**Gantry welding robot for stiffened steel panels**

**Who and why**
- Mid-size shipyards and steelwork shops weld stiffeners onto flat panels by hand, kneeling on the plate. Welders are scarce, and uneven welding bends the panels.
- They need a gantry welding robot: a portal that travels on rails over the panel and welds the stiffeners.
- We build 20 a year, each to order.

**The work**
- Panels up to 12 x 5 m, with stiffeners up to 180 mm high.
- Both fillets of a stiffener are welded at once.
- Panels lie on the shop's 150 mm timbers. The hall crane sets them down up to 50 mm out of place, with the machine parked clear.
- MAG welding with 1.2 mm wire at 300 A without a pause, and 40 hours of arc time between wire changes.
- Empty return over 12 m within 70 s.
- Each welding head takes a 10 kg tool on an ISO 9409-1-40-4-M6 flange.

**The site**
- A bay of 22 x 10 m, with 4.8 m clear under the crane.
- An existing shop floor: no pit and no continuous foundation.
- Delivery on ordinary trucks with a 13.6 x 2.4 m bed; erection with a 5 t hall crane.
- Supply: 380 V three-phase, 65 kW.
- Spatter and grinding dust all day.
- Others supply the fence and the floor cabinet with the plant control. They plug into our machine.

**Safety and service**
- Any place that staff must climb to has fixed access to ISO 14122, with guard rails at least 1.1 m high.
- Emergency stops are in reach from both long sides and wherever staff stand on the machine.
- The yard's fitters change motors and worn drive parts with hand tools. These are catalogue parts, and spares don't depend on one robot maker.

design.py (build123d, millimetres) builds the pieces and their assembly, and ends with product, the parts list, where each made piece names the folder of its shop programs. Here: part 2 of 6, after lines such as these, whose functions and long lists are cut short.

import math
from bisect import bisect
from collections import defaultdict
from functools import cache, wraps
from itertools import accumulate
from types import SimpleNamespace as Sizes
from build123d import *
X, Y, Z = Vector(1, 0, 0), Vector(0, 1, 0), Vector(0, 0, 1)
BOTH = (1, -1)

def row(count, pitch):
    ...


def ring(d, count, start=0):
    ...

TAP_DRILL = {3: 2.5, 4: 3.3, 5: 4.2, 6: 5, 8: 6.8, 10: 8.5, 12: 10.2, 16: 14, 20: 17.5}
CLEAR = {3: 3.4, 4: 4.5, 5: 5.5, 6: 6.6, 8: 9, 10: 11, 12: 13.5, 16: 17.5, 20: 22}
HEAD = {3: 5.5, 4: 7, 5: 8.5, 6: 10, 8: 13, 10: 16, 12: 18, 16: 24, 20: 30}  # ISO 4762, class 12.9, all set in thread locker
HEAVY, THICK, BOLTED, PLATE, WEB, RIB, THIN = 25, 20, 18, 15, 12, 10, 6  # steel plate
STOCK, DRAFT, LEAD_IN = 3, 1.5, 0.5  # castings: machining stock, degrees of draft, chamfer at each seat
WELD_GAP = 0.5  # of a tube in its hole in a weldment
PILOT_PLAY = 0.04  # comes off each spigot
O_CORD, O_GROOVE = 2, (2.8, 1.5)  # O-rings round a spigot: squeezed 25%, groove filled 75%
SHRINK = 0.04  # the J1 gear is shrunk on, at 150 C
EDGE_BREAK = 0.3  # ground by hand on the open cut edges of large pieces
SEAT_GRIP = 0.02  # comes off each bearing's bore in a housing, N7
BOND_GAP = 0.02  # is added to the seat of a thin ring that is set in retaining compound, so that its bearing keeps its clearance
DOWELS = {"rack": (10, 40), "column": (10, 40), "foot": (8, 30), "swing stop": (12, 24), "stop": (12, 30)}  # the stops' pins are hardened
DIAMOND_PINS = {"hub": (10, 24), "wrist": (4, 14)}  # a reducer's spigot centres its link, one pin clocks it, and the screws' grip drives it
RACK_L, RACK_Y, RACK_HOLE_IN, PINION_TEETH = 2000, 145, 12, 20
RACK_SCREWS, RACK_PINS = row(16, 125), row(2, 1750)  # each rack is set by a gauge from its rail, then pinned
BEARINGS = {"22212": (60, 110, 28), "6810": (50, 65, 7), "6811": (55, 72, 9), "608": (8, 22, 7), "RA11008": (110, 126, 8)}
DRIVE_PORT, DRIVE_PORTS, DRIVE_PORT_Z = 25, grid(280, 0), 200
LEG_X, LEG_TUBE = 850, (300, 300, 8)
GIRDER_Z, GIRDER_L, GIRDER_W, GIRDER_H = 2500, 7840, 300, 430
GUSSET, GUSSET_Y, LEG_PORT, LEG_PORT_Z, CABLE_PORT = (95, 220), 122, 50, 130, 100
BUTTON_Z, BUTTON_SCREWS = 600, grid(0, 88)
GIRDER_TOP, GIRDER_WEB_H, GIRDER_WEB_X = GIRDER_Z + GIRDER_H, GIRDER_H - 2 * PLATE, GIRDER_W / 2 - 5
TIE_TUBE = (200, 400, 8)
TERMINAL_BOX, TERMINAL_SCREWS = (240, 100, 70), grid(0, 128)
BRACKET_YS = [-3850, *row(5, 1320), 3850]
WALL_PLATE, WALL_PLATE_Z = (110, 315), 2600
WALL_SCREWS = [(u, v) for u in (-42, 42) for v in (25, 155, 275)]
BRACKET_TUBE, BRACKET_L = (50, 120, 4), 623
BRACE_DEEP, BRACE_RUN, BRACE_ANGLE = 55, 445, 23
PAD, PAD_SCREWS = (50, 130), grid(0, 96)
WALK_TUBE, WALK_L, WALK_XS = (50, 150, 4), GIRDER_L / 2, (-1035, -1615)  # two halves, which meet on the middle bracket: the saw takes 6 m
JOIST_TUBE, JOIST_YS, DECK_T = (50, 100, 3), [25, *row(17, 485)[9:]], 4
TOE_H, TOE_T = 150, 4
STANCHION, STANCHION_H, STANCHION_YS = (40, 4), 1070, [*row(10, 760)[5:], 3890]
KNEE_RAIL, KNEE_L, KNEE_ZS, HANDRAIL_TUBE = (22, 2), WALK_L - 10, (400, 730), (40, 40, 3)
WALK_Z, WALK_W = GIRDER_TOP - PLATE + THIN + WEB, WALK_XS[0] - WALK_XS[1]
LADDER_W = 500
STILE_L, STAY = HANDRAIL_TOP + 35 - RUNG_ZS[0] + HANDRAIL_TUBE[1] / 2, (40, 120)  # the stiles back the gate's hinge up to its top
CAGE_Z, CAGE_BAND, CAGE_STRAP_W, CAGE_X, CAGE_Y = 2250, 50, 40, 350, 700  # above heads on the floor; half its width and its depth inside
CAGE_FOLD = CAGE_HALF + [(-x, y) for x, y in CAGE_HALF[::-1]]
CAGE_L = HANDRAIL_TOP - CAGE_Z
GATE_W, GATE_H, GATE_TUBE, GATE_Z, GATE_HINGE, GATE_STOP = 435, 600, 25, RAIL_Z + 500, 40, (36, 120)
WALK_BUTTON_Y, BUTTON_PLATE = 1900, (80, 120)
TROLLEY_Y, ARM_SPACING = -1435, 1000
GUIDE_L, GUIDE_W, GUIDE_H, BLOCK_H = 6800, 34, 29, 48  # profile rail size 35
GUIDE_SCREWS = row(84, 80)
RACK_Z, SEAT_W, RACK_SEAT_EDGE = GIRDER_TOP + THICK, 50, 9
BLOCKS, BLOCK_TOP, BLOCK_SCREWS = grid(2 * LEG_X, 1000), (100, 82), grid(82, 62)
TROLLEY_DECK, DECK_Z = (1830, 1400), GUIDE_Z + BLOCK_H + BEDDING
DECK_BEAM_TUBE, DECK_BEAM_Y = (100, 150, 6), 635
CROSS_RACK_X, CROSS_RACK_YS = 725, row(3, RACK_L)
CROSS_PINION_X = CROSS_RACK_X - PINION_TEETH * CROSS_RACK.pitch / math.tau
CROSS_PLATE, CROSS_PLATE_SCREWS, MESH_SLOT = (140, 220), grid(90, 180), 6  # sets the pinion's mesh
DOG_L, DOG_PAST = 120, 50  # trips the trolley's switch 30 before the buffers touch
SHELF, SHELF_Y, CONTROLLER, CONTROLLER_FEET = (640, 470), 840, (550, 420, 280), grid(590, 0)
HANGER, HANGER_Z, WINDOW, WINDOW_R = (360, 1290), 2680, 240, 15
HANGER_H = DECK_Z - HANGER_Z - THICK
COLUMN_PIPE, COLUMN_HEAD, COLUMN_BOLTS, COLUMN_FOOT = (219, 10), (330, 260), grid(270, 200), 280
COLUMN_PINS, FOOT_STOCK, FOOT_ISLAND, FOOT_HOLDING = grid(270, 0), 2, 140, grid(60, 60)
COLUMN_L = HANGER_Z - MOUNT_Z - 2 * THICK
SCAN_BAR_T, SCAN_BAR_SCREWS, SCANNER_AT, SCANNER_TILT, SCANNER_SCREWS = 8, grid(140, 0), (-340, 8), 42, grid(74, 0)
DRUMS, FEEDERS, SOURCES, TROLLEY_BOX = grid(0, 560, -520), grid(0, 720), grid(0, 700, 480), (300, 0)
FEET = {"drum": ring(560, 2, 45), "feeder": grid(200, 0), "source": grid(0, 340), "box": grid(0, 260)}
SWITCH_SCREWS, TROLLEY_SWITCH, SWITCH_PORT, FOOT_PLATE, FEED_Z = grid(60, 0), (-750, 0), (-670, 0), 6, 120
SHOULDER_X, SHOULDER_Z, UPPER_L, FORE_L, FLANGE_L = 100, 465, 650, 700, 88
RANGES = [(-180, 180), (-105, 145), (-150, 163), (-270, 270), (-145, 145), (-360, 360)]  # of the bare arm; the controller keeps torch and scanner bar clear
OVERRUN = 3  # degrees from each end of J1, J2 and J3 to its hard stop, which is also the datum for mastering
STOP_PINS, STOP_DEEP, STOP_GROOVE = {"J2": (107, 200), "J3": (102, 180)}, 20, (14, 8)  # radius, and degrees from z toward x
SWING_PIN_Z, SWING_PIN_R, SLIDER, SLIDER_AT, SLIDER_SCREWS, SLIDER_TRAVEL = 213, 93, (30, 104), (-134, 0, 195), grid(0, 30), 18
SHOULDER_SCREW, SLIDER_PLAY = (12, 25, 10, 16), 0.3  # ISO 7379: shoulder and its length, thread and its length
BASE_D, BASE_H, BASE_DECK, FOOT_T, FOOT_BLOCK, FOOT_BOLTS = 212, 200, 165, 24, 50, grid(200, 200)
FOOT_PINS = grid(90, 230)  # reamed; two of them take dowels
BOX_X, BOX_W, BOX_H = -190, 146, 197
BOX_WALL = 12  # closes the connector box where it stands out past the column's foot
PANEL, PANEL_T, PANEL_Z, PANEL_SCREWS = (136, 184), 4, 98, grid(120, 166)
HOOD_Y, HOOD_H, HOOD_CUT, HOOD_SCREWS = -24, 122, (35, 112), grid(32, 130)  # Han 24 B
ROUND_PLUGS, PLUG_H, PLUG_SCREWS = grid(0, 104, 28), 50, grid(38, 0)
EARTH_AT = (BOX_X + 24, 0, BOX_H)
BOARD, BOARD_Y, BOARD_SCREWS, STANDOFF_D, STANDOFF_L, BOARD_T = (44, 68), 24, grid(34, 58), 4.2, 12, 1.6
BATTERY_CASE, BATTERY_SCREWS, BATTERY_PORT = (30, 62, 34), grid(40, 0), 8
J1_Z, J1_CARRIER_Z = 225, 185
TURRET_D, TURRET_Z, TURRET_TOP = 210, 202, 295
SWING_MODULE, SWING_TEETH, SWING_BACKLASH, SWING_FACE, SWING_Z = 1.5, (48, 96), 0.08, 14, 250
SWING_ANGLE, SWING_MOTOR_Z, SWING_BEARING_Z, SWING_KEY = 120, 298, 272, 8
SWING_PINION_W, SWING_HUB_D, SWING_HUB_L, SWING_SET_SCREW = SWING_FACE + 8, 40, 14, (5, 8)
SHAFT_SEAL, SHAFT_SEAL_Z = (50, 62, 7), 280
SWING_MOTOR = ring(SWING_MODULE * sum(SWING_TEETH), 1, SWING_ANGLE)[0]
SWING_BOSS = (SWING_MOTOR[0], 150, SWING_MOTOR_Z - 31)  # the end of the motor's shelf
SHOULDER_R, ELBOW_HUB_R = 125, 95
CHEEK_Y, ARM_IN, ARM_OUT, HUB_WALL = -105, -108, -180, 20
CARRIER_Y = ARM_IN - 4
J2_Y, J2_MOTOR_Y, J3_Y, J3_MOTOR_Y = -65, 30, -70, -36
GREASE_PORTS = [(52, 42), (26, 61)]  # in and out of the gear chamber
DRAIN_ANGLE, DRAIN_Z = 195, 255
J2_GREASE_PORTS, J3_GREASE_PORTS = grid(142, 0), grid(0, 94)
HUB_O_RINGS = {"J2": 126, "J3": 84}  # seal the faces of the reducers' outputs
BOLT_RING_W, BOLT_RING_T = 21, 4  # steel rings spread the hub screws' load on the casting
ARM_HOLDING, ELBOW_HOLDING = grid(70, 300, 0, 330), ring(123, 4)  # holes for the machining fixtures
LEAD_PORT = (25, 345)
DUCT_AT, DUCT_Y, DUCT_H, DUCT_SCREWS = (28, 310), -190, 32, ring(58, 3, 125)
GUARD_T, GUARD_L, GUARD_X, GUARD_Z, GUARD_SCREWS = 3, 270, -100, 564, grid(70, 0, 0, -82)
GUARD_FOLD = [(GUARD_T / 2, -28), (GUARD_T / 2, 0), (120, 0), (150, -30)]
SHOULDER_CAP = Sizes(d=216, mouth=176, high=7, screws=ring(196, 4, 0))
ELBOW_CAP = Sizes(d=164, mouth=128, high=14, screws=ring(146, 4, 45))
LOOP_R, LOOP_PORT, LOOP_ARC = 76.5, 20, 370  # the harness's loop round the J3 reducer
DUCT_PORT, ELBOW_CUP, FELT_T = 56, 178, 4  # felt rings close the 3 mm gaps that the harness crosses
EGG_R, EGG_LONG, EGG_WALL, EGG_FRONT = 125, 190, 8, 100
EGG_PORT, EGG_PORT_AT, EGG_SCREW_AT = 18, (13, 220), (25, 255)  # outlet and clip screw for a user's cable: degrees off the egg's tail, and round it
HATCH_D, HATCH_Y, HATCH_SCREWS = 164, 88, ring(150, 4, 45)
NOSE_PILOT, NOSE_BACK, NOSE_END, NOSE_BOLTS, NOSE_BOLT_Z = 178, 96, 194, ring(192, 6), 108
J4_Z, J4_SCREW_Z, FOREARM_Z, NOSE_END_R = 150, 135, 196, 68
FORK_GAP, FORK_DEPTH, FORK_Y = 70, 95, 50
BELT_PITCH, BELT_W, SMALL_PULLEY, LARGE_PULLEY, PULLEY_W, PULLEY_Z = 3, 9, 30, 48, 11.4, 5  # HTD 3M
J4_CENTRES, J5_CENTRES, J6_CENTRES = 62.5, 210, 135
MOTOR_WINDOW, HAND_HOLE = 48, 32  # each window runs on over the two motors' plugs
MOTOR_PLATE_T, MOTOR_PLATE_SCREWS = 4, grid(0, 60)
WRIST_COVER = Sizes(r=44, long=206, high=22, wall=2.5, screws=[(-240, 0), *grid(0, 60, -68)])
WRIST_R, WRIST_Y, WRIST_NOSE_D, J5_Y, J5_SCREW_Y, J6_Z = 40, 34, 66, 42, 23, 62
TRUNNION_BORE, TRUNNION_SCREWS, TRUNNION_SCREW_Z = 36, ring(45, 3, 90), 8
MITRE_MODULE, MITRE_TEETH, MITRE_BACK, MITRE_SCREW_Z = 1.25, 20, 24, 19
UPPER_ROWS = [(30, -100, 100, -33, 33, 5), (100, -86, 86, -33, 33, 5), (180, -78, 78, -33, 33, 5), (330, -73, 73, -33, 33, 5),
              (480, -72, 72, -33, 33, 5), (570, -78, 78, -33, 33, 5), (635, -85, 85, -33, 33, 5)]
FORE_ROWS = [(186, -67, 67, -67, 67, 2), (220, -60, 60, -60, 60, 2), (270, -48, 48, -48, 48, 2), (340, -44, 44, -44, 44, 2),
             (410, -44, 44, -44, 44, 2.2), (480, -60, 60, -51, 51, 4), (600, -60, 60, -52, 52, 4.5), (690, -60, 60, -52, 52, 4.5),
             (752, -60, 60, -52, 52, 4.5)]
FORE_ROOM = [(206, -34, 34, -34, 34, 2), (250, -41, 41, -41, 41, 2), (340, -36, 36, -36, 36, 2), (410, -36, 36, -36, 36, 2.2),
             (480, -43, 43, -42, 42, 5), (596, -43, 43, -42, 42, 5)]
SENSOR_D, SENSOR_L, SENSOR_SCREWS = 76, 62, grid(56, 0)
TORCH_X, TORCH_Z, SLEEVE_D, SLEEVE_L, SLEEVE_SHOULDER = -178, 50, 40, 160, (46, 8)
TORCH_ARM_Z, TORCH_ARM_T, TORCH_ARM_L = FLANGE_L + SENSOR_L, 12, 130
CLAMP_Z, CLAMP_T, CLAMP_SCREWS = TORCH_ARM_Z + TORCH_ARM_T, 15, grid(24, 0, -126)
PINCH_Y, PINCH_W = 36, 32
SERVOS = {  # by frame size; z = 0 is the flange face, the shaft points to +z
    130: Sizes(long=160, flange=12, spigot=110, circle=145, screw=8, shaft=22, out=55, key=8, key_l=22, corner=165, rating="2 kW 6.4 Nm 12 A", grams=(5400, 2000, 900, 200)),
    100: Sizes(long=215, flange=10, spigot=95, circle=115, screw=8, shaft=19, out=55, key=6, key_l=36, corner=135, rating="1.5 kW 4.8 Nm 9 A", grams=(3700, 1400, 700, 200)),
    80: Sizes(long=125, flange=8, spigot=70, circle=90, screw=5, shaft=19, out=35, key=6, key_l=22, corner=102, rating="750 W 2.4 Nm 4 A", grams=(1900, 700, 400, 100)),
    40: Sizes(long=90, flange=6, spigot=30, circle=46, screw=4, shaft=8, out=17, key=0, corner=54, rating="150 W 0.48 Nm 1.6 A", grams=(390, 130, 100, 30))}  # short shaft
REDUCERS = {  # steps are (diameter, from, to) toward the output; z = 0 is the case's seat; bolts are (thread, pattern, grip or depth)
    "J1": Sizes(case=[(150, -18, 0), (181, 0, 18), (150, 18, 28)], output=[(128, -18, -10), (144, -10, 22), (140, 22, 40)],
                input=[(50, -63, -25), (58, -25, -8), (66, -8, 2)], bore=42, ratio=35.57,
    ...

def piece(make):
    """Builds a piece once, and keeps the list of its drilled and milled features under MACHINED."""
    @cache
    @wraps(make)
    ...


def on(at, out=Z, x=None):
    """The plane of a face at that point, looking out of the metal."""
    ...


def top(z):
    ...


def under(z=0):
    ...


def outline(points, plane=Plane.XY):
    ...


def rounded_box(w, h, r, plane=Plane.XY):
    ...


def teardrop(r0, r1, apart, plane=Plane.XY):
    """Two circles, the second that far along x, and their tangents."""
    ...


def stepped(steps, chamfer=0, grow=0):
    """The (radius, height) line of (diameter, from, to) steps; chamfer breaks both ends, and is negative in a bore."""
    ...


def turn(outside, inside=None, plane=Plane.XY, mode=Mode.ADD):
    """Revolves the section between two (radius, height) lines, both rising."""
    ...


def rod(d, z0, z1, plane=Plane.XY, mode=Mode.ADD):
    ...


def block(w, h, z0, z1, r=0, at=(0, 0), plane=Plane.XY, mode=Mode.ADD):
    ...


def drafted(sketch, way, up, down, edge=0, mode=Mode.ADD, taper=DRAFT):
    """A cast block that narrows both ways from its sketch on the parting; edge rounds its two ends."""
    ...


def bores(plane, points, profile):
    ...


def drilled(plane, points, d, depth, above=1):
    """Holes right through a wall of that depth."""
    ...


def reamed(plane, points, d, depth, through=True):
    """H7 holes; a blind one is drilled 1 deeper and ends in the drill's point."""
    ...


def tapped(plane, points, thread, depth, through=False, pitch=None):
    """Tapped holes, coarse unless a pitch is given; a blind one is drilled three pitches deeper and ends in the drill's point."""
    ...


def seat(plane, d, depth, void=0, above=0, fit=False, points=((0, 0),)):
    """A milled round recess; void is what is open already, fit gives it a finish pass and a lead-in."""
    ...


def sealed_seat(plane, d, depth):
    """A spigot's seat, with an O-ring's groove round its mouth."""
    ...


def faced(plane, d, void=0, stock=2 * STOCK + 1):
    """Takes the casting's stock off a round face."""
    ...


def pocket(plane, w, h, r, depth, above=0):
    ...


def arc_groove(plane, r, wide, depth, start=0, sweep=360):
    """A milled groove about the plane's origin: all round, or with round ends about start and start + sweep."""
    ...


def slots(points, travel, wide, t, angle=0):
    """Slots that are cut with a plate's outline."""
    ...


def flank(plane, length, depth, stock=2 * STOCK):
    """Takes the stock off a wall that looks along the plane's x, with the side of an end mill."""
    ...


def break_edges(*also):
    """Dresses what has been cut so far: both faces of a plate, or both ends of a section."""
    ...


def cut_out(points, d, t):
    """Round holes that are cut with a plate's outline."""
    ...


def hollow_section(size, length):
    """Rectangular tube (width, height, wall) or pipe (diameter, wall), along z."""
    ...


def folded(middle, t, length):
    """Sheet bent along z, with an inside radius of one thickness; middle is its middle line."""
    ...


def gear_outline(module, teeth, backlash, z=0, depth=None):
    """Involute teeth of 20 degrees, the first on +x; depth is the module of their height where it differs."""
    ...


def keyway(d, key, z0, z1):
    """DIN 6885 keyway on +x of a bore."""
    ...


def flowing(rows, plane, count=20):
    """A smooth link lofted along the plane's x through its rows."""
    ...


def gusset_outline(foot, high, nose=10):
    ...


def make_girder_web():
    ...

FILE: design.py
@piece
def make_bracket_web():
    """The girder's web that carries the walkway."""
    with BuildPart() as part:
        add(make_girder_web())
        tapped(on((0, WALL_PLATE_Z - GIRDER_Z - PLATE, WEB)), [(y + u, v) for y in BRACKET_YS for u, v in WALL_SCREWS], 12, WEB, through=True)
    return part.part


@piece
def make_diaphragm():
    with BuildPart() as part:
        block(2 * (GIRDER_WEB_X - WEB), GIRDER_WEB_H, 0, RIB, at=(0, GIRDER_WEB_H / 2))
        chamfer(part.edges().filter_by(Axis.Z), 12)
    return part.part


@piece
def make_end_tie():
    with BuildPart() as part:
        hollow_section(TIE_TUBE, 2 * (LEG_X - GIRDER_WEB_X))
        tapped(on((0, TIE_TUBE[1] / 2, LEG_X - GIRDER_WEB_X), Y, Z), TERMINAL_SCREWS, 6, TIE_TUBE[2], through=True)
    return part.part


@piece
def make_lashing_lug():
    with BuildPart() as part:
        extrude(gusset_outline(70, 200, 6), WEB)
        cut_out([(30, 32)], 22, WEB)
    return part.part


# ================================================================ walkway
@piece
def make_wall_plate():
    with BuildPart() as part:
        block(*WALL_PLATE, 0, BOLTED, 4, at=(0, WALL_PLATE[1] / 2))
        break_edges()
        drilled(top(BOLTED), WALL_SCREWS, CLEAR[12], BOLTED)
    return part.part


@piece
def make_bracket_arm():
    with BuildPart() as part:
        hollow_section(BRACKET_TUBE, BRACKET_L)
        drilled(on((0, BRACKET_TUBE[1] / 2, BRACKET_L / 2), Y), [(0, 0)], 6, BRACKET_TUBE[2])  # vent
    return part.part


@piece
def make_bracket_brace():
    """Cut from plate: the saw can't mitre a tube so flat."""
    slope = math.tan(math.radians(BRACE_ANGLE))
    inner = BRACE_RUN - BRACE_DEEP / slope
    with BuildPart() as part:
        extrude(outline([(0, -BRACE_RUN * slope), (BRACE_RUN, 0), (inner, 0), (0, -inner * slope)]), THICK)
        break_edges()
    return part.part


@piece
def make_bracket_pad():
    with BuildPart() as part:
        block(*PAD, 0, THIN, 4)
        drilled(top(THIN), PAD_SCREWS, CLEAR[8], THIN)
    return part.part


@piece
def make_walkway_foot():
    """Tacked under the beam where it sits on its pad."""
    with BuildPart() as part:
        block(36, 32, 0, WEB, 3)
        tapped(top(WEB), [(0, 0)], 8, WEB, through=True)
    return part.part


@piece
def make_bracket_cap():
    """Closes the arm's tip; its ears stiffen the outer pad."""
    w, h, ear = BRACKET_TUBE[0] / 2, BRACKET_TUBE[1], PAD[1] / 2
    with BuildPart() as part:
        extrude(outline([(-w, -h), (w, -h), (w, -70), (ear, -8), (ear, 0), (-ear, 0), (-ear, -8), (-w, -70)]), DECK_T)
    return part.part


@piece
def make_walkway_beam():
    with BuildPart() as part:
        hollow_section(WALK_TUBE, WALK_L)
        break_edges()
    return part.part


@piece
def make_joist():
    with BuildPart() as part:
        hollow_section(JOIST_TUBE, WALK_W - WALK_TUBE[0])
    return part.part


@piece
def make_walkway_deck():
    with BuildPart() as part:
        block(WALK_W + WALK_TUBE[0], WALK_L, 0, DECK_T, at=(0, WALK_L / 2))
        break_edges()
        cut_out([(x, y) for x in row(2, WALK_W) for y in STANCHION_YS], STANCHION[0] + WELD_GAP, DECK_T)
    return part.part


@piece
def make_toe_board():
    with BuildPart() as part:
        block(WALK_L, TOE_H, 0, TOE_T, at=(0, TOE_H / 2))
        break_edges()
    return part.part


@piece
def make_stanchion():
    with BuildPart() as part:
        hollow_section(STANCHION, STANCHION_H)
        drilled(on((0, -STANCHION[0] / 2, 0), -Y), [(0, z) for z in KNEE_ZS], KNEE_RAIL[0] + WELD_GAP, STANCHION[0])
    return part.part


@piece
def make_knee_rail(length=KNEE_L):
    with BuildPart() as part:
        hollow_section(KNEE_RAIL, length)
    return part.part


@piece
def make_handrail(length=WALK_L):
    with BuildPart() as part:
        hollow_section(HANDRAIL_TUBE, length)
        break_edges()
    return part.part


def make_end_rail():
    return make_knee_rail(WALK_W - STANCHION[0])


def make_end_handrail():
    return make_handrail(WALK_W - HANDRAIL_TUBE[0])


def make_rung():
    return make_handrail(LADDER_W)


def make_ladder_stile():
    return make_handrail(STILE_L)


@piece
def make_ladder_stay():
    with BuildPart() as part:
        block(*STAY, 0, RIB)
    return part.part


@piece
def make_cage_hoop():
    """Flat bar folded round the climber; its ends lap the ladder's stiles."""
    with BuildPart() as part:
        folded(CAGE_FOLD, THIN, CAGE_BAND)
        break_edges()
    return part.part


@piece
def make_cage_strap():
    with BuildPart() as part:
        block(CAGE_STRAP_W, CAGE_L, 0, THIN, at=(0, CAGE_L / 2))
        break_edges()
    return part.part


@piece
def make_gate_stop():
    with BuildPart() as part:
        block(*GATE_STOP, 0, THIN)
    return part.part


@piece
def make_button_plate():
    with BuildPart() as part:
        block(*BUTTON_PLATE, 0, RIB, 8)
        tapped(top(RIB), BUTTON_SCREWS, 5, RIB, through=True)
    return part.part


# ================================================================ cross axis, trolley and columns
@piece
def make_guide_seat():
    with BuildPart() as part:
        block(GUIDE_L / 2, SEAT_W, 0, THICK, at=(GUIDE_L / 4, 0))
        tapped(top(THICK), [(x, 0) for x in GUIDE_SCREWS if x > 0], 8, THICK, through=True)
    return part.part


@piece
def make_rack_seat():
    with BuildPart() as part:
        block(len(CROSS_RACK_YS) * RACK_L, SEAT_W, 0, THICK, at=(0, RACK_SEAT_EDGE - SEAT_W / 2))  # the pinion passes beside it
        tapped(top(THICK), [(x + u, 0) for x in CROSS_RACK_YS for u in RACK_SCREWS], 8, THICK, through=True)
        reamed(top(THICK), [(x + u, 0) for x in CROSS_RACK_YS for u in RACK_PINS], DOWELS["rack"][0], THICK)
    return part.part


@piece
def make_switch_dog():
    with BuildPart() as part:
        block(SEAT_W, DOG_L, 0, THICK)
    return part.part


@piece
def make_trolley_deck():
    with BuildPart() as part:
        block(*TROLLEY_DECK, 0, THICK, 20)
        block(260, 340, 0, THICK, 40, mode=Mode.SUBTRACT)
        break_edges()
        cut_out([(CROSS_PINION_X, 0)], spigot("cross", "case", 2) + MESH_SLOT + 2, THICK)
        tapped(on((CROSS_PINION_X, 0, THICK)), CROSS_PLATE_SCREWS, 10, THICK, through=True)
        drilled(top(THICK), [(x + u, y + v) for x, y in BLOCKS for u, v in BLOCK_SCREWS], CLEAR[10], THICK)
        for places, kind in ((DRUMS, "drum"), (FEEDERS, "feeder"), (SOURCES, "source"), ([TROLLEY_BOX], "box")):
            tapped(top(THICK), [(x + u, y + v) for x, y in places for u, v in FEET[kind]], 8, THICK, through=True)
        tapped(on((*TROLLEY_SWITCH, 0), -Z), SWITCH_SCREWS, 5, 10)
        drilled(top(THICK), [SWITCH_PORT], 11, THICK)
    return part.part


@piece
def make_cross_plate():
    """Carries the cross drive; its slots set the mesh."""
    with BuildPart() as part:
        block(*CROSS_PLATE, 0, PLATE, 10)
        cut_out([(0, 0)], spigot("cross", "case", 2) + 0.4, PLATE)
        slots(CROSS_PLATE_SCREWS, MESH_SLOT, CLEAR[10], PLATE)
        tapped(top(PLATE), REDUCERS["cross"].case_bolts[1], 8, PLATE, through=True)
    return part.part


@piece
def make_controller_shelf():
    with BuildPart() as part:
        block(*SHELF, 0, RIB, 20)
        break_edges()
        tapped(top(RIB), CONTROLLER_FEET, 8, RIB, through=True)
    return part.part


@piece
def make_deck_beam():
    with BuildPart() as part:
        hollow_section(DECK_BEAM_TUBE, TROLLEY_DECK[0] - 40)
        break_edges()
    return part.part


@piece
def make_hanger_side():
    with BuildPart() as part:
        block(HANGER[1] - 2 * RIB, HANGER_H, 0, RIB, at=(0, HANGER_H / 2))
    return part.part


@piece
def make_hanger_end():
    with BuildPart() as part:
        block(HANGER[0], HANGER_H, 0, RIB, at=(0, HANGER_H / 2))
        break_edges()
    return part.part


@piece
def make_hanger_floor():
    with BuildPart() as part:
        block(*HANGER, 0, THICK)
        block(WINDOW, WINDOW, 0, THICK, WINDOW_R, mode=Mode.SUBTRACT)
        for side in BOTH:
            block(WINDOW, 160, 0, THICK, WINDOW_R, at=(0, side * 260), mode=Mode.SUBTRACT)
        break_edges()
        for side in BOTH:
            tapped(on((0, side * ARM_SPACING / 2, THICK)), COLUMN_BOLTS, 16, THICK, through=True)
            reamed(on((0, side * ARM_SPACING / 2, THICK)), COLUMN_PINS, DOWELS["column"][0], THICK)
    return part.part


@piece
def make_column():
    with BuildPart() as part:
        hollow_section(COLUMN_PIPE, COLUMN_L)
    return part.part


@piece
def make_column_head():
    with BuildPart() as part:
        block(*COLUMN_HEAD, 0, THICK, 8)
        break_edges()
        cut_out([(0, 0)], CABLE_PORT, THICK)
        drilled(top(THICK), COLUMN_BOLTS, CLEAR[16], THICK)
        reamed(top(THICK), COLUMN_PINS, DOWELS["column"][0], THICK)
    return part.part


def column_foot_blank():
    with BuildPart() as blank:
        block(COLUMN_FOOT, COLUMN_FOOT, -FOOT_STOCK, THICK, 8)
    return blank.part


@piece
def make_column_foot():
    """The arm's seat is faced and reamed after welding."""
    with BuildPart() as part:
        add(column_foot_blank())
        drilled(under(-FOOT_STOCK), FOOT_HOLDING, CLEAR[6], THICK + FOOT_STOCK)
        arc_groove(under(-FOOT_STOCK), (FOOT_ISLAND + 130) / 2, 130, FOOT_STOCK)
        chamfer([edge for face in part.faces().filter_by(Plane.XY).sort_by(Axis.Z)[-2:] for edge in face.outer_wire().edges()], EDGE_BREAK)
        tapped(under(), FOOT_BOLTS, 16, THICK, through=True)
        reamed(under(), FOOT_PINS, DOWELS["foot"][0], THICK)
        tapped(on((COLUMN_FOOT / 2, 0, THICK / 2), X), SCAN_BAR_SCREWS, 8, 15)
    return part.part


@piece
def make_column_gusset():
    with BuildPart() as part:
        extrude(gusset_outline(65, 90, 6), RIB)
    return part.part


@piece
def make_scanner_bar():
    with BuildPart() as part:
        extrude(outline([(-385, -45), (190, -22), (190, 50), (-385, 58)]), SCAN_BAR_T)
        fillet(part.edges().filter_by(Axis.Z), 6)
        break_edges()
        cut_out(SCAN_BAR_SCREWS, CLEAR[8], SCAN_BAR_T)
        tapped(Plane(Pos(*SCANNER_AT, SCAN_BAR_T) * Rot(0, 0, SCANNER_TILT)), SCANNER_SCREWS, 5, SCAN_BAR_T, through=True)
    return part.part


# ================================================================ arm castings
def spigot(name, part, k):
    return REDUCERS[name].__dict__[part][k][0]


def servo_bolts(frame):
    return ring(SERVOS[frame].circle, 4, 45)


def stop_pin(joint, y=CHEEK_Y):
    """Where a joint's stop pin stands in its cheek, from the joint's axis."""
    r, angle = STOP_PINS[joint]
    return Vector(r * math.sin(math.radians(angle)), y, r * math.cos(math.radians(angle)))


def stop_sweep(joint):
    """From and to where, in degrees from the upper arm's z toward x, that pin runs over the arm's hub."""
    (low, high), angle = RANGES[int(joint[1]) - 1], STOP_PINS[joint][1]
    first, last = (angle - high, angle - low) if joint == "J2" else (angle + low, angle + high)
    return first - OVERRUN, last + OVERRUN


J2_AXIS = Vector(SHOULDER_X, 0, SHOULDER_Z)
SLIDER_SUNK = SHOULDER_SCREW[1] - THICK - SLIDER_PLAY


@cache
def base_blank():
    parting = top(-STOCK)
    with BuildPart() as blank:
        turn([(BASE_D / 2 + 2, -STOCK), (BASE_D / 2 - 2, 172), (101, 176), (100, BASE_H + STOCK)])
        drafted(rounded_box(256, 256, 24, parting), Z, FOOT_T + 2 * STOCK, 0)
        drafted(rounded_box(150, BOX_W + 2, 12, on((BOX_X + 69.5, 0, -STOCK))), Z, BOX_H + STOCK, 0, 4, taper=1.1)
    return blank.part


@cache
def base_room():
    with BuildPart() as room:
        turn([(94, -STOCK), (91, BASE_DECK - 13), (81, BASE_DECK - STOCK)])
        drafted(rounded_box(130, 108, 14, on((BOX_X + 77, 0, FOOT_T))), Z, BASE_DECK - FOOT_T - 7, FOOT_T - BOX_WALL, 6)
        block(100, 136, -26, 10, 12, plane=on((BOX_X, 0, PANEL_Z), -X))
    return room.part


@piece
def make_base():
    j1, back = REDUCERS["J1"], on((BOX_X, 0, PANEL_Z), -X)
    with BuildPart() as part:
        add(base_blank())
        add(base_room(), mode=Mode.SUBTRACT)
        pocket(on((-35, 0, 0), -Z), 350, 280, 12, 0, STOCK + 1)
        faced(under(BASE_DECK), 130, stock=STOCK + 1)
        faced(top(BASE_H), 210)
        seat(top(BASE_H), 184, 11)
        seat(top(BASE_H - 11), spigot("J1", "output", -1), BASE_H - 11 - J1_CARRIER_Z, fit=True)
        seat(top(J1_CARRIER_Z), 38, J1_CARRIER_Z - BASE_DECK + 1, fit=True)
        drilled(top(BASE_H + 2 * STOCK), j1.output_bolts[1], CLEAR[8], BASE_H - BASE_DECK + 3 * STOCK)
        drilled(under(), FOOT_BOLTS, CLEAR[16], FOOT_T + STOCK)
        reamed(under(), FOOT_PINS, DOWELS["foot"][0], FOOT_T + STOCK)
        pocket(on(Vector(SLIDER_AT) + X * 6), 46, BOX_W + 26, 12, 0, STOCK)
        seat(on(SLIDER_AT), SHOULDER_SCREW[0], SLIDER_SUNK, fit=True, points=SLIDER_SCREWS)
        tapped(on(SLIDER_AT).offset(-SLIDER_SUNK), SLIDER_SCREWS, SHOULDER_SCREW[2], SHOULDER_SCREW[3] + 3)
        for z, way in ((0, -Z), (BOX_H, Z)):
            flank(on((BOX_X, 0, z), way, -X), BOX_W + 4, BOX_H / 2 + 0.5)
        tapped(back, PANEL_SCREWS, 5, 9)
        tapped(on(EARTH_AT), [(0, 0)], 6, 13)
    return part.part


def turret_side(inset):
    """The turret's neck and shoulder barrel, seen along J2."""
    run = Vector(5 - SHOULDER_X, 0, 300 - SHOULDER_Z)
    return teardrop(SHOULDER_R - inset, 84 - inset, run.length, on((SHOULDER_X, 0, SHOULDER_Z), Y, run))


def disc(d, plane):
    return plane * Face(Wire.make_circle(d / 2))


@cache
def turret_blank():
    low, mid = TURRET_Z - STOCK - 2, (TURRET_Z + TURRET_TOP - STOCK) / 2
    with BuildPart() as blank:
        rod(TURRET_D, low - 1, TURRET_TOP + 3)
        drafted(rounded_box(260, 2 * (mid - low), 0, on((0, 0, mid), Y)), Y, 120, 120, mode=Mode.INTERSECT)
        drafted(turret_side(0), Y, J2_MOTOR_Y - 2, STOCK - CHEEK_Y, 18)
        drafted(disc(204, on((SHOULDER_X, 0, SHOULDER_Z), Y)), Y, J2_MOTOR_Y + STOCK, 0)
        drafted(rounded_box(122, 74, 14, on((SWING_BOSS[0], 0, SWING_BOSS[2]), Y)), Y, SWING_BOSS[1], 20, 8)
        drafted(disc(92, on((DUCT_AT[0], 0, DUCT_AT[1]), Y)), Y, 0, STOCK - DUCT_Y)
    return blank.part


@cache
def turret_rooms():
    """The harness's room with the gear chamber, and the cup of the J2 reducer."""
    axis = on((SHOULDER_X, 0, SHOULDER_Z), Y)
    with BuildPart() as room:
        drafted(turret_side(13), Y, 15, 90, 8)
        turn(stepped([(230, -100, -52), (190, -52, -40), (170, -40, 20)]), plane=axis, mode=Mode.SUBTRACT)
        rod(32, 0, 53, on(J2_AXIS + stop_pin("J2"), Y), Mode.SUBTRACT)
        block(400, 200, 200, TURRET_TOP - 2, mode=Mode.SUBTRACT)
        rod(44, 20, STOCK - DUCT_Y, on((DUCT_AT[0], 0, DUCT_AT[1]), -Y))
        turn(stepped([(176, TURRET_Z - 8, J1_Z - STOCK), (144, J1_Z - STOCK, SWING_BEARING_Z - STOCK), (38, SWING_BEARING_Z - STOCK, 300)]))
    with BuildPart() as cup:
        turn(stepped([(196, CHEEK_Y - STOCK, J2_Y - STOCK), (144, J2_Y - STOCK, -42), (120, -42, 12)]), plane=axis)
    return room.part, cup.part


DRAIN = Plane(Rot(0, 0, DRAIN_ANGLE) * on((TURRET_D / 2, 0, DRAIN_Z), X).location)


@piece
def make_turret():
    j1, j2 = REDUCERS["J1"], REDUCERS["J2"]
    swing = on((*SWING_MOTOR, SWING_MOTOR_Z))
    arm_side, motor_side = (lambda y: on((SHOULDER_X, y, SHOULDER_Z), -Y)), on((SHOULDER_X, J2_MOTOR_Y, SHOULDER_Z), Y)
    duct = on((DUCT_AT[0], DUCT_Y, DUCT_AT[1]), -Y)
    with BuildPart() as part:
        add(turret_blank())
        add(turret_rooms(), mode=Mode.SUBTRACT)
        faced(under(TURRET_Z), 220, 170)
        seat(under(TURRET_Z), 184, J1_Z - TURRET_Z, 170)
        sealed_seat(under(J1_Z), spigot("J1", "case", 0), SWING_BEARING_Z - J1_Z)
        seat(under(SWING_BEARING_Z), BEARINGS["6810"][1] - SEAT_GRIP, BEARINGS["6810"][2], fit=True)
        seat(under(SHAFT_SEAL_Z - 1), SHAFT_SEAL[1], SHAFT_SEAL[2] + 1)
        seat(under(SHAFT_SEAL_Z + SHAFT_SEAL[2]), SHAFT_SEAL[0] + 4, 3)
        reamed(on((TURRET_D / 2, 0, SWING_PIN_Z), X), [(0, 0)], DOWELS["swing stop"][0], 13)
        drilled(DRAIN, [(0, 0)], TAP_DRILL[8], (TURRET_D - spigot("J1", "case", 0)) / 2 + 1)
        tapped(DRAIN, [(0, 0)], 8, 19)
        tapped(under(J1_Z), j1.case_bolts[1], 8, 14)
        flank(on((*SWING_BOSS[:2], SWING_MOTOR_Z), Y, Z), 124, 111)
        sealed_seat(swing, SERVOS[100].spigot, 6)
        seat(swing.offset(-6), 80, 52)
        tapped(swing, servo_bolts(100), 8, 12)
        tapped(top(TURRET_TOP + 2), GREASE_PORTS, 8, TURRET_TOP + 2 - SWING_BEARING_Z + STOCK, through=True)
        faced(arm_side(CHEEK_Y), 250, 190, STOCK + 1)
        faced(arm_side(J2_Y), 187, 138, STOCK + 1)
        sealed_seat(arm_side(J2_Y), spigot("J2", "case", 0), 26)
        reamed(on(J2_AXIS + stop_pin("J2"), -Y), [(0, 0)], DOWELS["stop"][0], STOP_DEEP, through=False)
        tapped(arm_side(J2_Y), j2.case_bolts[1], 8, 14)
        faced(duct, 90, stock=STOCK + 1)
        tapped(duct, DUCT_SCREWS, 5, 10)
        faced(on(SWING_BOSS, Y), 40)
        faced(motor_side, 210, stock=STOCK + 1)
        sealed_seat(motor_side, SERVOS[130].spigot, 6)
        drilled(motor_side, J2_GREASE_PORTS, TAP_DRILL[8], J2_MOTOR_Y - J2_Y - 26)
        tapped(motor_side, J2_GREASE_PORTS, 8, 12)
        seat(motor_side.offset(-6), 50, 14)
        tapped(motor_side, servo_bolts(130), 8, 15)
        tapped(motor_side, GUARD_SCREWS, 6, 9)
        drilled(on((LEAD_PORT[0], J2_MOTOR_Y - 2, LEAD_PORT[1]), Y), [(0, 0)], DRIVE_PORT, 16)
    return part.part


ARM_MID = (ARM_IN + ARM_OUT) / 2
ALONG_UPPER = Plane((0, ARM_MID, 0), x_dir=Z, z_dir=Y)
HOLDING_WALLS = [on((x, ARM_MID + side * UPPER_ROWS[0][4], z), Y * side) for side in BOTH for x, z in ARM_HOLDING]
HUBS = ((0, SHOULDER_R, SHOULDER_CAP, "J2"), (UPPER_L, ELBOW_HUB_R, ELBOW_CAP, "J3"))


@cache
def upper_arm_blank():
    half = ARM_IN - ARM_MID + STOCK
    with BuildPart() as blank:
        add(flowing(UPPER_ROWS, ALONG_UPPER))
        for z, r, cap, joint in HUBS:
            drafted(disc(2 * r, on((0, ARM_MID, z), Y)), Y, half, 0, 6)
            drafted(disc(2 * r, on((0, ARM_MID, z), Y)), Y, 0, half, 16)
        lug = Pos(0, ARM_MID, UPPER_L) * Rot(0, sum(stop_sweep("J3")) / 2 - 180, 0)  # the elbow's pin meets it from both sides
        drafted(rounded_box(66, 26, 8, Plane(lug * on((0, 0, ELBOW_HUB_R + 3), Y).location)), Y, half, 8, 3)
    return blank.part


@cache
def upper_arm_room():
    wall = 8
    rows = [(z, y0 + wall, y1 - wall, z0 + wall, z1 - wall, n) for z, y0, y1, z0, z1, n in UPPER_ROWS[2:5]]
    with BuildPart() as room:
        add(flowing([(70, -60, 60, -19, 11, 4), *rows, (600, -50, 50, -19, 11, 4)], ALONG_UPPER))
        for z, r, cap, joint in HUBS:
            turn(stepped([(cap.mouth, ARM_OUT - STOCK, ARM_OUT + 14), (2 * r - 20, ARM_OUT + 14, ARM_IN - HUB_WALL - STOCK)]), plane=on((0, 0, z), Y))
    return room.part

@piece
def make_upper_arm():
    with BuildPart() as part:
        add(upper_arm_blank())
        add(upper_arm_room(), mode=Mode.SUBTRACT)
        for z, r, cap, joint in HUBS:
            thread, bolts, _ = REDUCERS[joint].output_bolts
            inner, outer = on((0, ARM_IN, z), Y), on((0, ARM_OUT, z), -Y)
            faced(outer, 2 * r, cap.mouth - 6, STOCK + 1)
            faced(on((0, ARM_IN - HUB_WALL, z), -Y), spigot(joint, "output", -1), stock=STOCK + 1)
            tapped(outer, cap.screws, 4, 9)
            faced(inner, 2 * SHOULDER_R + 4, stock=STOCK + 1)
            seat(inner, spigot(joint, "output", -1), ARM_IN - CARRIER_Y, fit=True)
            arc_groove(on((0, CARRIER_Y, z), Y), (HUB_O_RINGS[joint] + O_CORD) / 2, *O_GROOVE)
            first, last = stop_sweep(joint)
            arc_groove(inner, STOP_PINS[joint][0], *STOP_GROOVE, first - 90, last - first)
            reamed(on((0, CARRIER_Y, z), Y), REDUCERS[joint].pins[1][:1], DIAMOND_PINS["hub"][0], HUB_WALL - 4)
            drilled(on((0, CARRIER_Y, z), Y), bolts, CLEAR[thread], HUB_WALL - 4)
        seat(on((0, ARM_IN, UPPER_L - LOOP_R), Y), LOOP_PORT, HUB_WALL + 8)
        for wall in HOLDING_WALLS:
            tapped(wall, [(0, 0)], 8, 10, through=True)
        tapped(on((-ELBOW_HUB_R, ARM_MID, UPPER_L), -X), [(0, 0)], 8, 11, through=True)
    return part.part


def egg(inset=0):
    """The elbow's skin: a half ball behind J3, and a longer half ellipsoid toward the wrist."""
    r = EGG_R - inset
    with BuildPart() as shell:
        with BuildSketch(Plane.XZ):
            with BuildLine():
                CenterArc((0, 0), r, -90, 90)
                add(Edge.make_ellipse(r, EGG_LONG - inset, start_angle=0, end_angle=90))
                Line((0, EGG_LONG - inset), (0, -r))
            make_face()
        revolve(axis=Axis.Z)
    return shell.part


EGG_OUTLET, EGG_CLIP = (Plane(Rot(0, 0, around) * Rot(0, -off, 0) * under(-EGG_R).location) for off, around in (EGG_PORT_AT, EGG_SCREW_AT))


@cache
def elbow_blank():
    with BuildPart() as blank:
        add(egg())
        rod(2 * ELBOW_HUB_R, CHEEK_Y - 10, -20, on((0, 0, 0), Y))
        rod(26, -10, 60, on(stop_pin("J3"), Y))
        drafted(rounded_box(300, 300, 0, on((0, CHEEK_Y - 5 + 150, EGG_FRONT + 5 - 150), X)), X, 140, 140, mode=Mode.INTERSECT)
    return blank.part


@cache
def elbow_rooms():
    """The motors' room, and the cup of the J3 reducer."""
    axis = on((0, 0, 0), Y)
    with BuildPart() as room:
        add(egg(EGG_WALL))
        block(300, 130, -150, EGG_FRONT - 18, at=(0, 9), mode=Mode.INTERSECT)
        turn(stepped([(136, 60, HATCH_Y + STOCK), (HATCH_D - 2 * STOCK, HATCH_Y + STOCK, EGG_R + 2)]), plane=axis)
        block(172, 108, 40, EGG_FRONT + 8, 46)
        rod(132, -60, J3_MOTOR_Y + STOCK, axis, Mode.SUBTRACT)
    with BuildPart() as cup:
        turn(stepped([(168, CHEEK_Y - 8, J3_Y - STOCK), (104, J3_Y - STOCK, -53)]), plane=axis)
    return room.part, cup.part


@piece
def make_elbow():
    cheek, hatch = (lambda y: on((0, y, 0), -Y)), on((0, HATCH_Y, 0), Y)
    with BuildPart() as part:
        add(elbow_blank())
        add(elbow_rooms(), mode=Mode.SUBTRACT)
        faced(top(EGG_FRONT), 220, 100)
        seat(top(EGG_FRONT), NOSE_PILOT, EGG_FRONT - NOSE_BACK + 1, 100, fit=True)
        tapped(top(EGG_FRONT), NOSE_BOLTS, 6, 13)
        faced(cheek(CHEEK_Y), 236, 160)
        reamed(on(stop_pin("J3"), -Y), [(0, 0)], DOWELS["stop"][0], STOP_DEEP, through=False)
        seat(cheek(CHEEK_Y), ELBOW_CUP, J3_Y - CHEEK_Y, 98)
        sealed_seat(cheek(J3_Y), spigot("J3", "case", 0), 20)
        seat(cheek(J3_Y + 20), SERVOS[80].spigot, 18, fit=True)
        tapped(cheek(J3_Y), REDUCERS["J3"].case_bolts[1], 5, 12)
        tapped(cheek(J3_Y + 20), servo_bolts(80), 5, 17, through=True)
        drilled(cheek(J3_Y), [(-LOOP_R, 0)], LOOP_PORT, 15)
        drilled(cheek(J3_Y), ELBOW_HOLDING, 5, J3_MOTOR_Y + STOCK - J3_Y)
        tapped(cheek(J3_Y + 20), J3_GREASE_PORTS, 8, 17, through=True)
        faced(hatch, HATCH_D, 130, 32)
        faced(on((0, J3_MOTOR_Y, 0), Y), 104, 64, STOCK + 1)
        seat(on((0, J3_MOTOR_Y, 0), Y), SERVOS[80].spigot + 2 * O_GROOVE[0], O_GROOVE[1], 64)
        tapped(hatch, HATCH_SCREWS, 4, 9)
        drilled(EGG_OUTLET, [(0, 0)], EGG_PORT, EGG_WALL + 1)
        tapped(EGG_CLIP, [(0, 0)], 6, EGG_WALL + 1, through=True)
    return part.part


ALONG_FORE = Plane((0, 0, 0), x_dir=Z, z_dir=X)


@cache
def forearm_blank():
    tip_r = FORE_ROWS[-1][0] - FORE_L - 3
    with BuildPart() as blank:
        add(flowing(FORE_ROWS, ALONG_FORE, 30))
        with BuildSketch(on((0, 0, 0), -Y)):
            with BuildLine():
                nose = CenterArc((0, FORE_L), tip_r, 8, 164)
                Polyline(nose @ 1, (-70, FORE_L - 146), (-70, FOREARM_Z - STOCK), (0, FOREARM_Z - 5), (70, FOREARM_Z - STOCK), (70, FORE_L - 146), nose @ 0)
            make_face()
        extrude(amount=80, both=True, mode=Mode.INTERSECT)
        drafted(rounded_box(FORK_GAP - 8, 2 * FORK_DEPTH - 8, 10, on((0, 0, FORE_L), X)), X, 60, 60, mode=Mode.SUBTRACT, taper=-DRAFT)
    return blank.part


@cache
def forearm_room():
    with BuildPart() as room:
        add(flowing(FORE_ROOM, ALONG_FORE))
        rod(42, FOREARM_Z - 8, 230)
    return room.part


def fork_side(side, y=FORK_Y, back=0):
    """A plane across J5, with its x toward the tool."""
    return on((0, side * y, FORE_L - back), Y * side, Z)


@piece
def make_forearm():
    cover = WRIST_COVER
    with BuildPart() as part:
        add(forearm_blank())
        add(forearm_room(), mode=Mode.SUBTRACT)
        for side, centres in ((1, J5_CENTRES), (-1, J6_CENTRES)):
            pocket(fork_side(side, back=cover.long / 2), cover.long + 2 * cover.r + 50, 124, 12, 0, 12)
            pocket(fork_side(side, back=centres - side * HAND_HOLE / 2), MOTOR_WINDOW + HAND_HOLE, MOTOR_WINDOW, 7, 12)
            tapped(fork_side(side, back=centres), MOTOR_PLATE_SCREWS, 4, 13, through=True)
            tapped(fork_side(side), cover.screws[:1], 4, 12, through=True)
            tapped(fork_side(side), cover.screws[1:], 4, 9)
        seat(fork_side(1), 77, FORK_Y - J5_Y)
        seat(fork_side(1, J5_Y), spigot("J5", "case", 1), 8, fit=True)
        tapped(fork_side(1, J5_Y), REDUCERS["J5"].case_bolts[1], 3, 8)
        seat(fork_side(-1), BEARINGS["6811"][1] + BOND_GAP, BEARINGS["6811"][2], fit=True)
        seat(fork_side(-1, FORK_Y - 9), 66, 7)
        for side in BOTH:
            pocket(on((side * 54, 0, FORE_L), X * side), FORK_GAP, 2 * FORK_DEPTH, 12, 55)
        faced(under(FOREARM_Z), 140, 36)
        seat(under(FOREARM_Z), spigot("J4", "output", -1), 4, 36, fit=True)
        tapped(under(FOREARM_Z), REDUCERS["J4"].output_bolts[1], 5, 12)
    return part.part


@cache
def wrist_blank():
    with BuildPart() as blank:
        rod(2 * WRIST_R, -50, 50, on((0, 0, 0), Y))
        rod(WRIST_NOSE_D, 0, J6_Z + 10)
        drafted(rounded_box(2 * (WRIST_Y + STOCK), 2 * (J6_Z + STOCK), 0, on((0, 0, 0), X)), X, 50, 50, mode=Mode.INTERSECT)
    return blank.part


@cache
def wrist_room():
    with BuildPart() as room:
        rod(TRUNNION_BORE - 2 * STOCK, -WRIST_Y - STOCK, J5_SCREW_Y - STOCK, on((0, 0, 0), Y))
        turn(stepped([(24, 0, J6_Z - 16), (42, J6_Z - 16, J6_Z + STOCK)]))
    return room.part


@piece
def make_wrist():
    driven, carried = on((0, WRIST_Y, 0), Y), on((0, -WRIST_Y, 0), -Y)
    with BuildPart() as part:
        add(wrist_blank())
        add(wrist_room(), mode=Mode.SUBTRACT)
        for side in (carried, driven):
            faced(side, 90, stock=STOCK + 1)
        seat(carried, TRUNNION_BORE, WRIST_Y + J5_SCREW_Y, fit=True)
        tapped(carried, TRUNNION_SCREWS, 3, 9)
        seat(driven, spigot("J5", "output", -1), 3, fit=True)
        drilled(driven.offset(-3), REDUCERS["J5"].output_bolts[1], CLEAR[4], 8)
        reamed(driven.offset(-3), REDUCERS["J5"].pins[1][:1], DIAMOND_PINS["wrist"][0], 8)
        faced(top(J6_Z), 76, stock=STOCK + 1)
        seat(top(J6_Z), spigot("J6", "case", 0), 19, fit=True)
        seat(top(J6_Z - 19), 30, 36)
        tapped(top(J6_Z), REDUCERS["J6"].case_bolts[1], 3, 8)
    return part.part


NOSE_BEARING_Z = NOSE_END - BEARINGS["RA11008"][2]
NOSE_BORE = [(19, NOSE_BACK), (19, J4_Z), (42.5, J4_Z), (42.5, 167.5), (43, 168), (56, 168),
             *stepped([(112, 168, NOSE_BEARING_Z - 2), (121, NOSE_BEARING_Z - 2, NOSE_BEARING_Z), (BEARINGS["RA11008"][1] + 2 * BOND_GAP, NOSE_BEARING_Z, NOSE_END)], -LEAD_IN)[2:]]
NOSE_RIM = [*stepped([(NOSE_PILOT - 3 * PILOT_PLAY, NOSE_BACK, EGG_FRONT), (212, EGG_FRONT, NOSE_END)], LEAD_IN)[:4], (106, EGG_FRONT + 2)]


def nose_arcs():
    """The egg's curve runs on over the nose, and turns into the forearm's."""
    with BuildLine():
        return [RadiusArc(NOSE_RIM[-1], (82, 146), -190), RadiusArc((82, 146), (NOSE_END_R, NOSE_END), 92)]


@piece
def make_elbow_nose():
    """Turned front of the elbow: it carries the J4 reducer, motor and belt, and the forearm's crossed-roller ring."""
    back = under(NOSE_BACK)
    with BuildPart() as part:
        with BuildSketch(Plane.XZ):
            with BuildLine():
                add(nose_arcs())
                Polyline(nose_arcs()[-1] @ 1, *NOSE_BORE[::-1], *NOSE_RIM)
            make_face()
        revolve(axis=Axis.Z)
        seat(back, 58, 15, 32)
        pocket(on((J4_CENTRES / 2 + 10, 0, NOSE_BACK), -Z), J4_CENTRES + 20, 48, 7, 15)
        seat(back, 10, J4_SCREW_Z - NOSE_BACK, points=REDUCERS["J4"].case_bolts[1])
        drilled(under(J4_SCREW_Z), REDUCERS["J4"].case_bolts[1], CLEAR[5], J4_Z - J4_SCREW_Z)
        tapped(on((J4_CENTRES, 0, NOSE_BACK), -Z), MOTOR_PLATE_SCREWS, 4, 10)
        seat(top(NOSE_BOLT_Z + 28), 12, 28, points=NOSE_BOLTS)
        seat(top(NOSE_BOLT_Z + 18), 12, 18, points=ring(204, len(NOSE_BOLTS)))
        drilled(top(NOSE_BOLT_Z), NOSE_BOLTS, CLEAR[6], NOSE_BOLT_Z - EGG_FRONT)
    return part.part


# ================================================================ arm covers: printed nylon, painted, bedded in liquid gasket
def screw_wells(points, thread, floor=4, plane=Plane.XY):
    bores(plane, points, [(0, -1), (CLEAR[thread] / 2, -1), (CLEAR[thread] / 2, floor), (HEAD[thread] / 2 + 0.75, floor), (HEAD[thread] / 2 + 0.75, 70), (0, 70)])


@piece
def make_shoulder_cap():
    cap = SHOULDER_CAP
    with BuildPart() as part:
        rod(cap.d, 0, cap.high)
        fillet(part.edges().sort_by(Axis.Z)[-1], 4)
        rod(cap.mouth, 0, cap.high - 3, mode=Mode.SUBTRACT)
        rod(DUCT_PORT, 0, cap.high, mode=Mode.SUBTRACT)
        screw_wells(cap.screws, 4)
    return part.part


@piece
def make_elbow_cap():
    cap = ELBOW_CAP
    with BuildPart() as part:
        with BuildSketch(Plane.XZ):
            with BuildLine():
                Polyline((cap.mouth / 2, 5), (cap.mouth / 2, 0), (cap.d / 2, 0), (cap.d / 2, 5))
                TangentArc((0, cap.high), (cap.d / 2, 5), tangent=(1, 0))
                TangentArc((0, cap.high - 3), (cap.mouth / 2, 5), tangent=(1, 0))
                Line((0, cap.high - 3), (0, cap.high))
            make_face()
        revolve(axis=Axis.Z)
        screw_wells(cap.screws, 4)
    return part.part


@piece
def make_elbow_hatch():
    """Lies flush in the egg, over the J3 motor."""
    rim = on((0, HATCH_Y, 0), Y)
    with BuildPart() as hollow:
        add(egg(3))
        rod(136, -1, 50, rim, Mode.INTERSECT)
    with BuildPart() as part:
        add(egg())
        rod(HATCH_D - 1, 0, 50, rim, Mode.INTERSECT)
        add(hollow.part, mode=Mode.SUBTRACT)
        screw_wells(HATCH_SCREWS, 4, plane=rim)
    return part.part


@piece
def make_harness_duct():
    """Leads the harness from the turret's boss, past the upper arm's hub, onto the J2 axis."""
    run = Vector(SHOULDER_X - DUCT_AT[0], SHOULDER_Z - DUCT_AT[1])
    along = on((0, 0, 0), Z, run)
    with BuildPart() as hollow:
        extrude(teardrop(41, 79, run.length, along.offset(3)), DUCT_H - 6)
        fillet(hollow.faces().sort_by(Axis.Z)[-1].edges(), 17)
        bores(Plane.XY, DUCT_SCREWS, [(0, 0), (6.8, 0), (6.8, DUCT_H), (0, DUCT_H)])
    with BuildPart() as part:
        extrude(teardrop(44, 82, run.length, along), DUCT_H)
        fillet(part.faces().sort_by(Axis.Z)[-1].edges(), 20)
        add(hollow.part, mode=Mode.SUBTRACT)
        cut_out([(0, 0)], 43, 4)
        cut_out([(run.X, run.Y)], DUCT_PORT, 4)
        screw_wells(DUCT_SCREWS, 5)
    return part.part


@piece
def make_wrist_cover():
    cover = WRIST_COVER
    with BuildPart() as hollow:
        with BuildSketch(), Locations((-cover.long / 2, 0)):
            SlotCenterToCenter(cover.long, 2 * (cover.r - cover.wall))
        extrude(amount=cover.high - cover.wall)
        fillet(hollow.faces().sort_by(Axis.Z)[-1].edges(), 13 - cover.wall)
        bores(Plane.XY, cover.screws, [(0, 0), (6.5, 0), (6.5, cover.high), (0, cover.high)])
    with BuildPart() as part:
        with BuildSketch(), Locations((-cover.long / 2, 0)):
            SlotCenterToCenter(cover.long, 2 * cover.r)
        extrude(amount=cover.high)
        fillet(part.faces().sort_by(Axis.Z)[-1].edges(), 13)
        add(hollow.part, mode=Mode.SUBTRACT)
        screw_wells(cover.screws, 4)
    return part.part


# ================================================================ arm: small made pieces
@piece
def make_foot_block():
    with BuildPart() as part:
        block(FOOT_BLOCK, FOOT_BLOCK, 0, THICK, 10)
        drilled(top(THICK), [(0, 0)], CLEAR[16], THICK)
    return part.part


def swing_stop_blank():
    reach = -SLIDER_AT[0] - TURRET_D / 2 - 2
    with BuildPart() as blank:
        block(*SLIDER, 0, THICK, 6)
        block(reach, 12, 0, THICK, at=(reach / 2, 0))
    return blank.part


@piece
def make_swing_stop():
    """The turret's pin pushes it to either end of its slot, so that J1 stops just past a half turn each way."""
    guide = SHOULDER_SCREW[0]
    with BuildPart() as part:
        add(swing_stop_blank())
        pocket(top(THICK), guide + SLIDER_PLAY, 2 * (SLIDER_SCREWS[0][1] + SLIDER_TRAVEL) + guide, guide / 2, THICK + 0.5)
    return part.part


def bolt_ring(joint):
    thread, bolts, _ = REDUCERS[joint].output_bolts
    circle = round(2 * math.hypot(*bolts[0]))
    rod(circle + BOLT_RING_W, 0, BOLT_RING_T)
    cut_out([(0, 0)], circle - BOLT_RING_W, BOLT_RING_T)
    cut_out(bolts, CLEAR[thread], BOLT_RING_T)


@piece
def make_shoulder_ring():
    with BuildPart() as part:
        bolt_ring("J2")
    return part.part


@piece
def make_elbow_ring():
    with BuildPart() as part:
        bolt_ring("J3")
    return part.part


@piece
def make_connector_panel():
    with BuildPart() as part:
        block(*PANEL, 0, PANEL_T, 6)
        block(*HOOD_CUT, 0, PANEL_T, 2, at=(HOOD_Y, 0), mode=Mode.SUBTRACT)
        cut_out(PANEL_SCREWS, CLEAR[5], PANEL_T)
        cut_out(ROUND_PLUGS, 20.6, PANEL_T)
        tapped(top(PANEL_T), [(x + u, y + v) for x, y in ROUND_PLUGS for u, v in PLUG_SCREWS], 4, PANEL_T, through=True)
        tapped(on((HOOD_Y, 0, PANEL_T)), HOOD_SCREWS, 4, PANEL_T, through=True)
        drilled(on((BOARD_Y, 0, PANEL_T)), BOARD_SCREWS, STANDOFF_D, PANEL_T)
        cut_out([(BOARD_Y, 0)], BATTERY_PORT, PANEL_T)
        tapped(on((BOARD_Y, 0, PANEL_T)), BATTERY_SCREWS, 4, PANEL_T, through=True)
    return part.part


@piece
def make_encoder_board():
    """Keeps the six encoders' turn counts on the backup battery while the 5 V rail is off."""
    with BuildPart() as part:
        block(*BOARD, 0, BOARD_T)
        cut_out(BOARD_SCREWS, 3.2, BOARD_T)
        cut_out([(0, 0)], BATTERY_PORT, BOARD_T)
    return part.part


@piece
def make_harness_tube():
    end = J1_Z - REDUCERS["J1"].input[0][1] + 1
    with BuildPart() as part:
        turn(stepped([(44, BASE_DECK - 4, BASE_DECK), (38.05, BASE_DECK, J1_CARRIER_Z), (37, J1_CARRIER_Z, end)], 0.5),
             stepped([(30, BASE_DECK - 4, end)], -1))
    return part.part


@piece
def make_wrist_tube():
    """Turns with the forearm, and keeps the wrist's leads off the fast input shaft of the J4 reducer."""
    unit = REDUCERS["J4"]
    start, end = unit.input[0][1] - 3, unit.output[-1][2]
    with BuildPart() as part:
        turn(stepped([(unit.bore - 2, start, end - 8), (unit.bore - PILOT_PLAY, end - 8, end), (unit.bore + 4, end, end + 3)], 0.4), stepped([(15, start, end + 3)], -1))
    return part.part


def swing_wheel(teeth, bore, key, width, hub_l=0):
    extrude(gear_outline(SWING_MODULE, teeth, SWING_BACKLASH), width, dir=Z)
    bores(Plane.XY, [(0, 0)], [(0, -hub_l), *stepped([(bore, -hub_l, width)], -LEAD_IN), (0, width)])
    keyway(round(bore), key, -hub_l, width)


@piece
def make_swing_gear():
    with BuildPart() as part:
        swing_wheel(SWING_TEETH[1], spigot("J1", "input", 0) - SHRINK, SWING_KEY, SWING_FACE)
    return part.part


@piece
def make_swing_pinion():
    """Pushed onto the servo's shaft by hand, which spares its bearings and encoder; a set screw locks it on the key."""
    servo = SERVOS[100]
    with BuildPart() as part:
        rod(SWING_HUB_D, -SWING_HUB_L, 0)
        swing_wheel(SWING_TEETH[0], servo.shaft, servo.key, SWING_PINION_W, SWING_HUB_L)
        tapped(on((SWING_HUB_D / 2, 0, -SWING_HUB_L / 2), X), [(0, 0)], SWING_SET_SCREW[0], SWING_SET_SCREW[1], through=True)
    return part.part


@piece
def make_motor_guard():
    with BuildPart() as part:
        folded(GUARD_FOLD, GUARD_T, GUARD_L)
        break_edges()
        with BuildSketch(Plane.YZ), Locations([(SHOULDER_Z - v - GUARD_Z, SHOULDER_X + u - GUARD_X) for u, v in GUARD_SCREWS]):
            Circle(CLEAR[6] / 2)
        extrude(amount=GUARD_T, mode=Mode.SUBTRACT)
    return part.part


@piece
def make_motor_plate():
    """Carries a wrist motor; its slots tension the belt."""
    with BuildPart() as part:
        with BuildSketch():
            Rectangle(40, 74)
            chamfer(vertices(), 12)
            Circle(SERVOS[40].spigot / 2 + 0.15, mode=Mode.SUBTRACT)
            with Locations(MOTOR_PLATE_SCREWS):
                SlotCenterToCenter(3, CLEAR[4], mode=Mode.SUBTRACT)
        extrude(amount=MOTOR_PLATE_T)
        tapped(top(MOTOR_PLATE_T), servo_bolts(40)[::2], 4, MOTOR_PLATE_T, through=True)
    return part.part


@piece
def make_trunnion():
    """The wrist's second journal, bored for the cross shaft's bearings."""
    journal, (_, outer, width), end = BEARINGS["6811"], BEARINGS["608"], FORK_Y - WRIST_Y
    seat_d = outer + BOND_GAP
    with BuildPart() as part:
        turn(stepped([(TRUNNION_BORE - PILOT_PLAY, -6, 0), (59, 0, end - journal[2]), (journal[0] + 0.02, end - journal[2], end)], 0.5),
             stepped([(seat_d, -6, width - 6), (19, width - 6, end - width), (seat_d, end - width, end)], -0.5))
        seat(top(end), 6.5, end - TRUNNION_SCREW_Z, points=TRUNNION_SCREWS)
        drilled(top(TRUNNION_SCREW_Z), TRUNNION_SCREWS, CLEAR[3], TRUNNION_SCREW_Z)
    return part.part


@piece
def make_bearing_spacer():
    """Between the inner rings of the cross shaft's bearings."""
    bore, _, width = BEARINGS["608"]
    length = FORK_Y - WRIST_Y + 6 - 2 * width
    with BuildPart() as part:
        turn(stepped([(12, 0, length)], 0.3), stepped([(bore + 0.1, 0, length)]))
    return part.part


@piece
def make_cross_shaft():
    end = FORK_Y + SERVOS[40].out
    with BuildPart() as part:
        turn(stepped([(7.98, 10, MITRE_BACK), (11, MITRE_BACK, WRIST_Y - 6), (8.008, WRIST_Y - 6, FORK_Y + 1), (7.98, FORK_Y + 3, end)], 0.4))
        for z in (MITRE_SCREW_Z - 2, FORK_Y + PULLEY_Z + PULLEY_W / 2):
            pocket(on((4, 0, z), X), 16, 8, 3, 0.5)
    return part.part


# ================================================================ torch
@piece
def make_torch_arm():
    with BuildPart() as part:
        extrude(teardrop(SENSOR_D / 2, 22, TORCH_ARM_L, on((0, 0, 0), Z, -X)), TORCH_ARM_T)
        drilled(top(TORCH_ARM_T), SENSOR_SCREWS + CLAMP_SCREWS, CLEAR[6], TORCH_ARM_T)
    return part.part


def torch_clamp_blank():
    with BuildPart() as blank:
        block(74, 44, 0, CLAMP_T, 6, at=(TORCH_X + 36, 0))
        block(44, 74, 0, CLAMP_T, 6, at=(TORCH_X, -36))
        rod(60, 0, CLAMP_T, on((TORCH_X, 0, 0)))
        block(PINCH_W, 30, 0, CLAMP_T, 3, at=(TORCH_X, PINCH_Y - 6))
    return blank.part
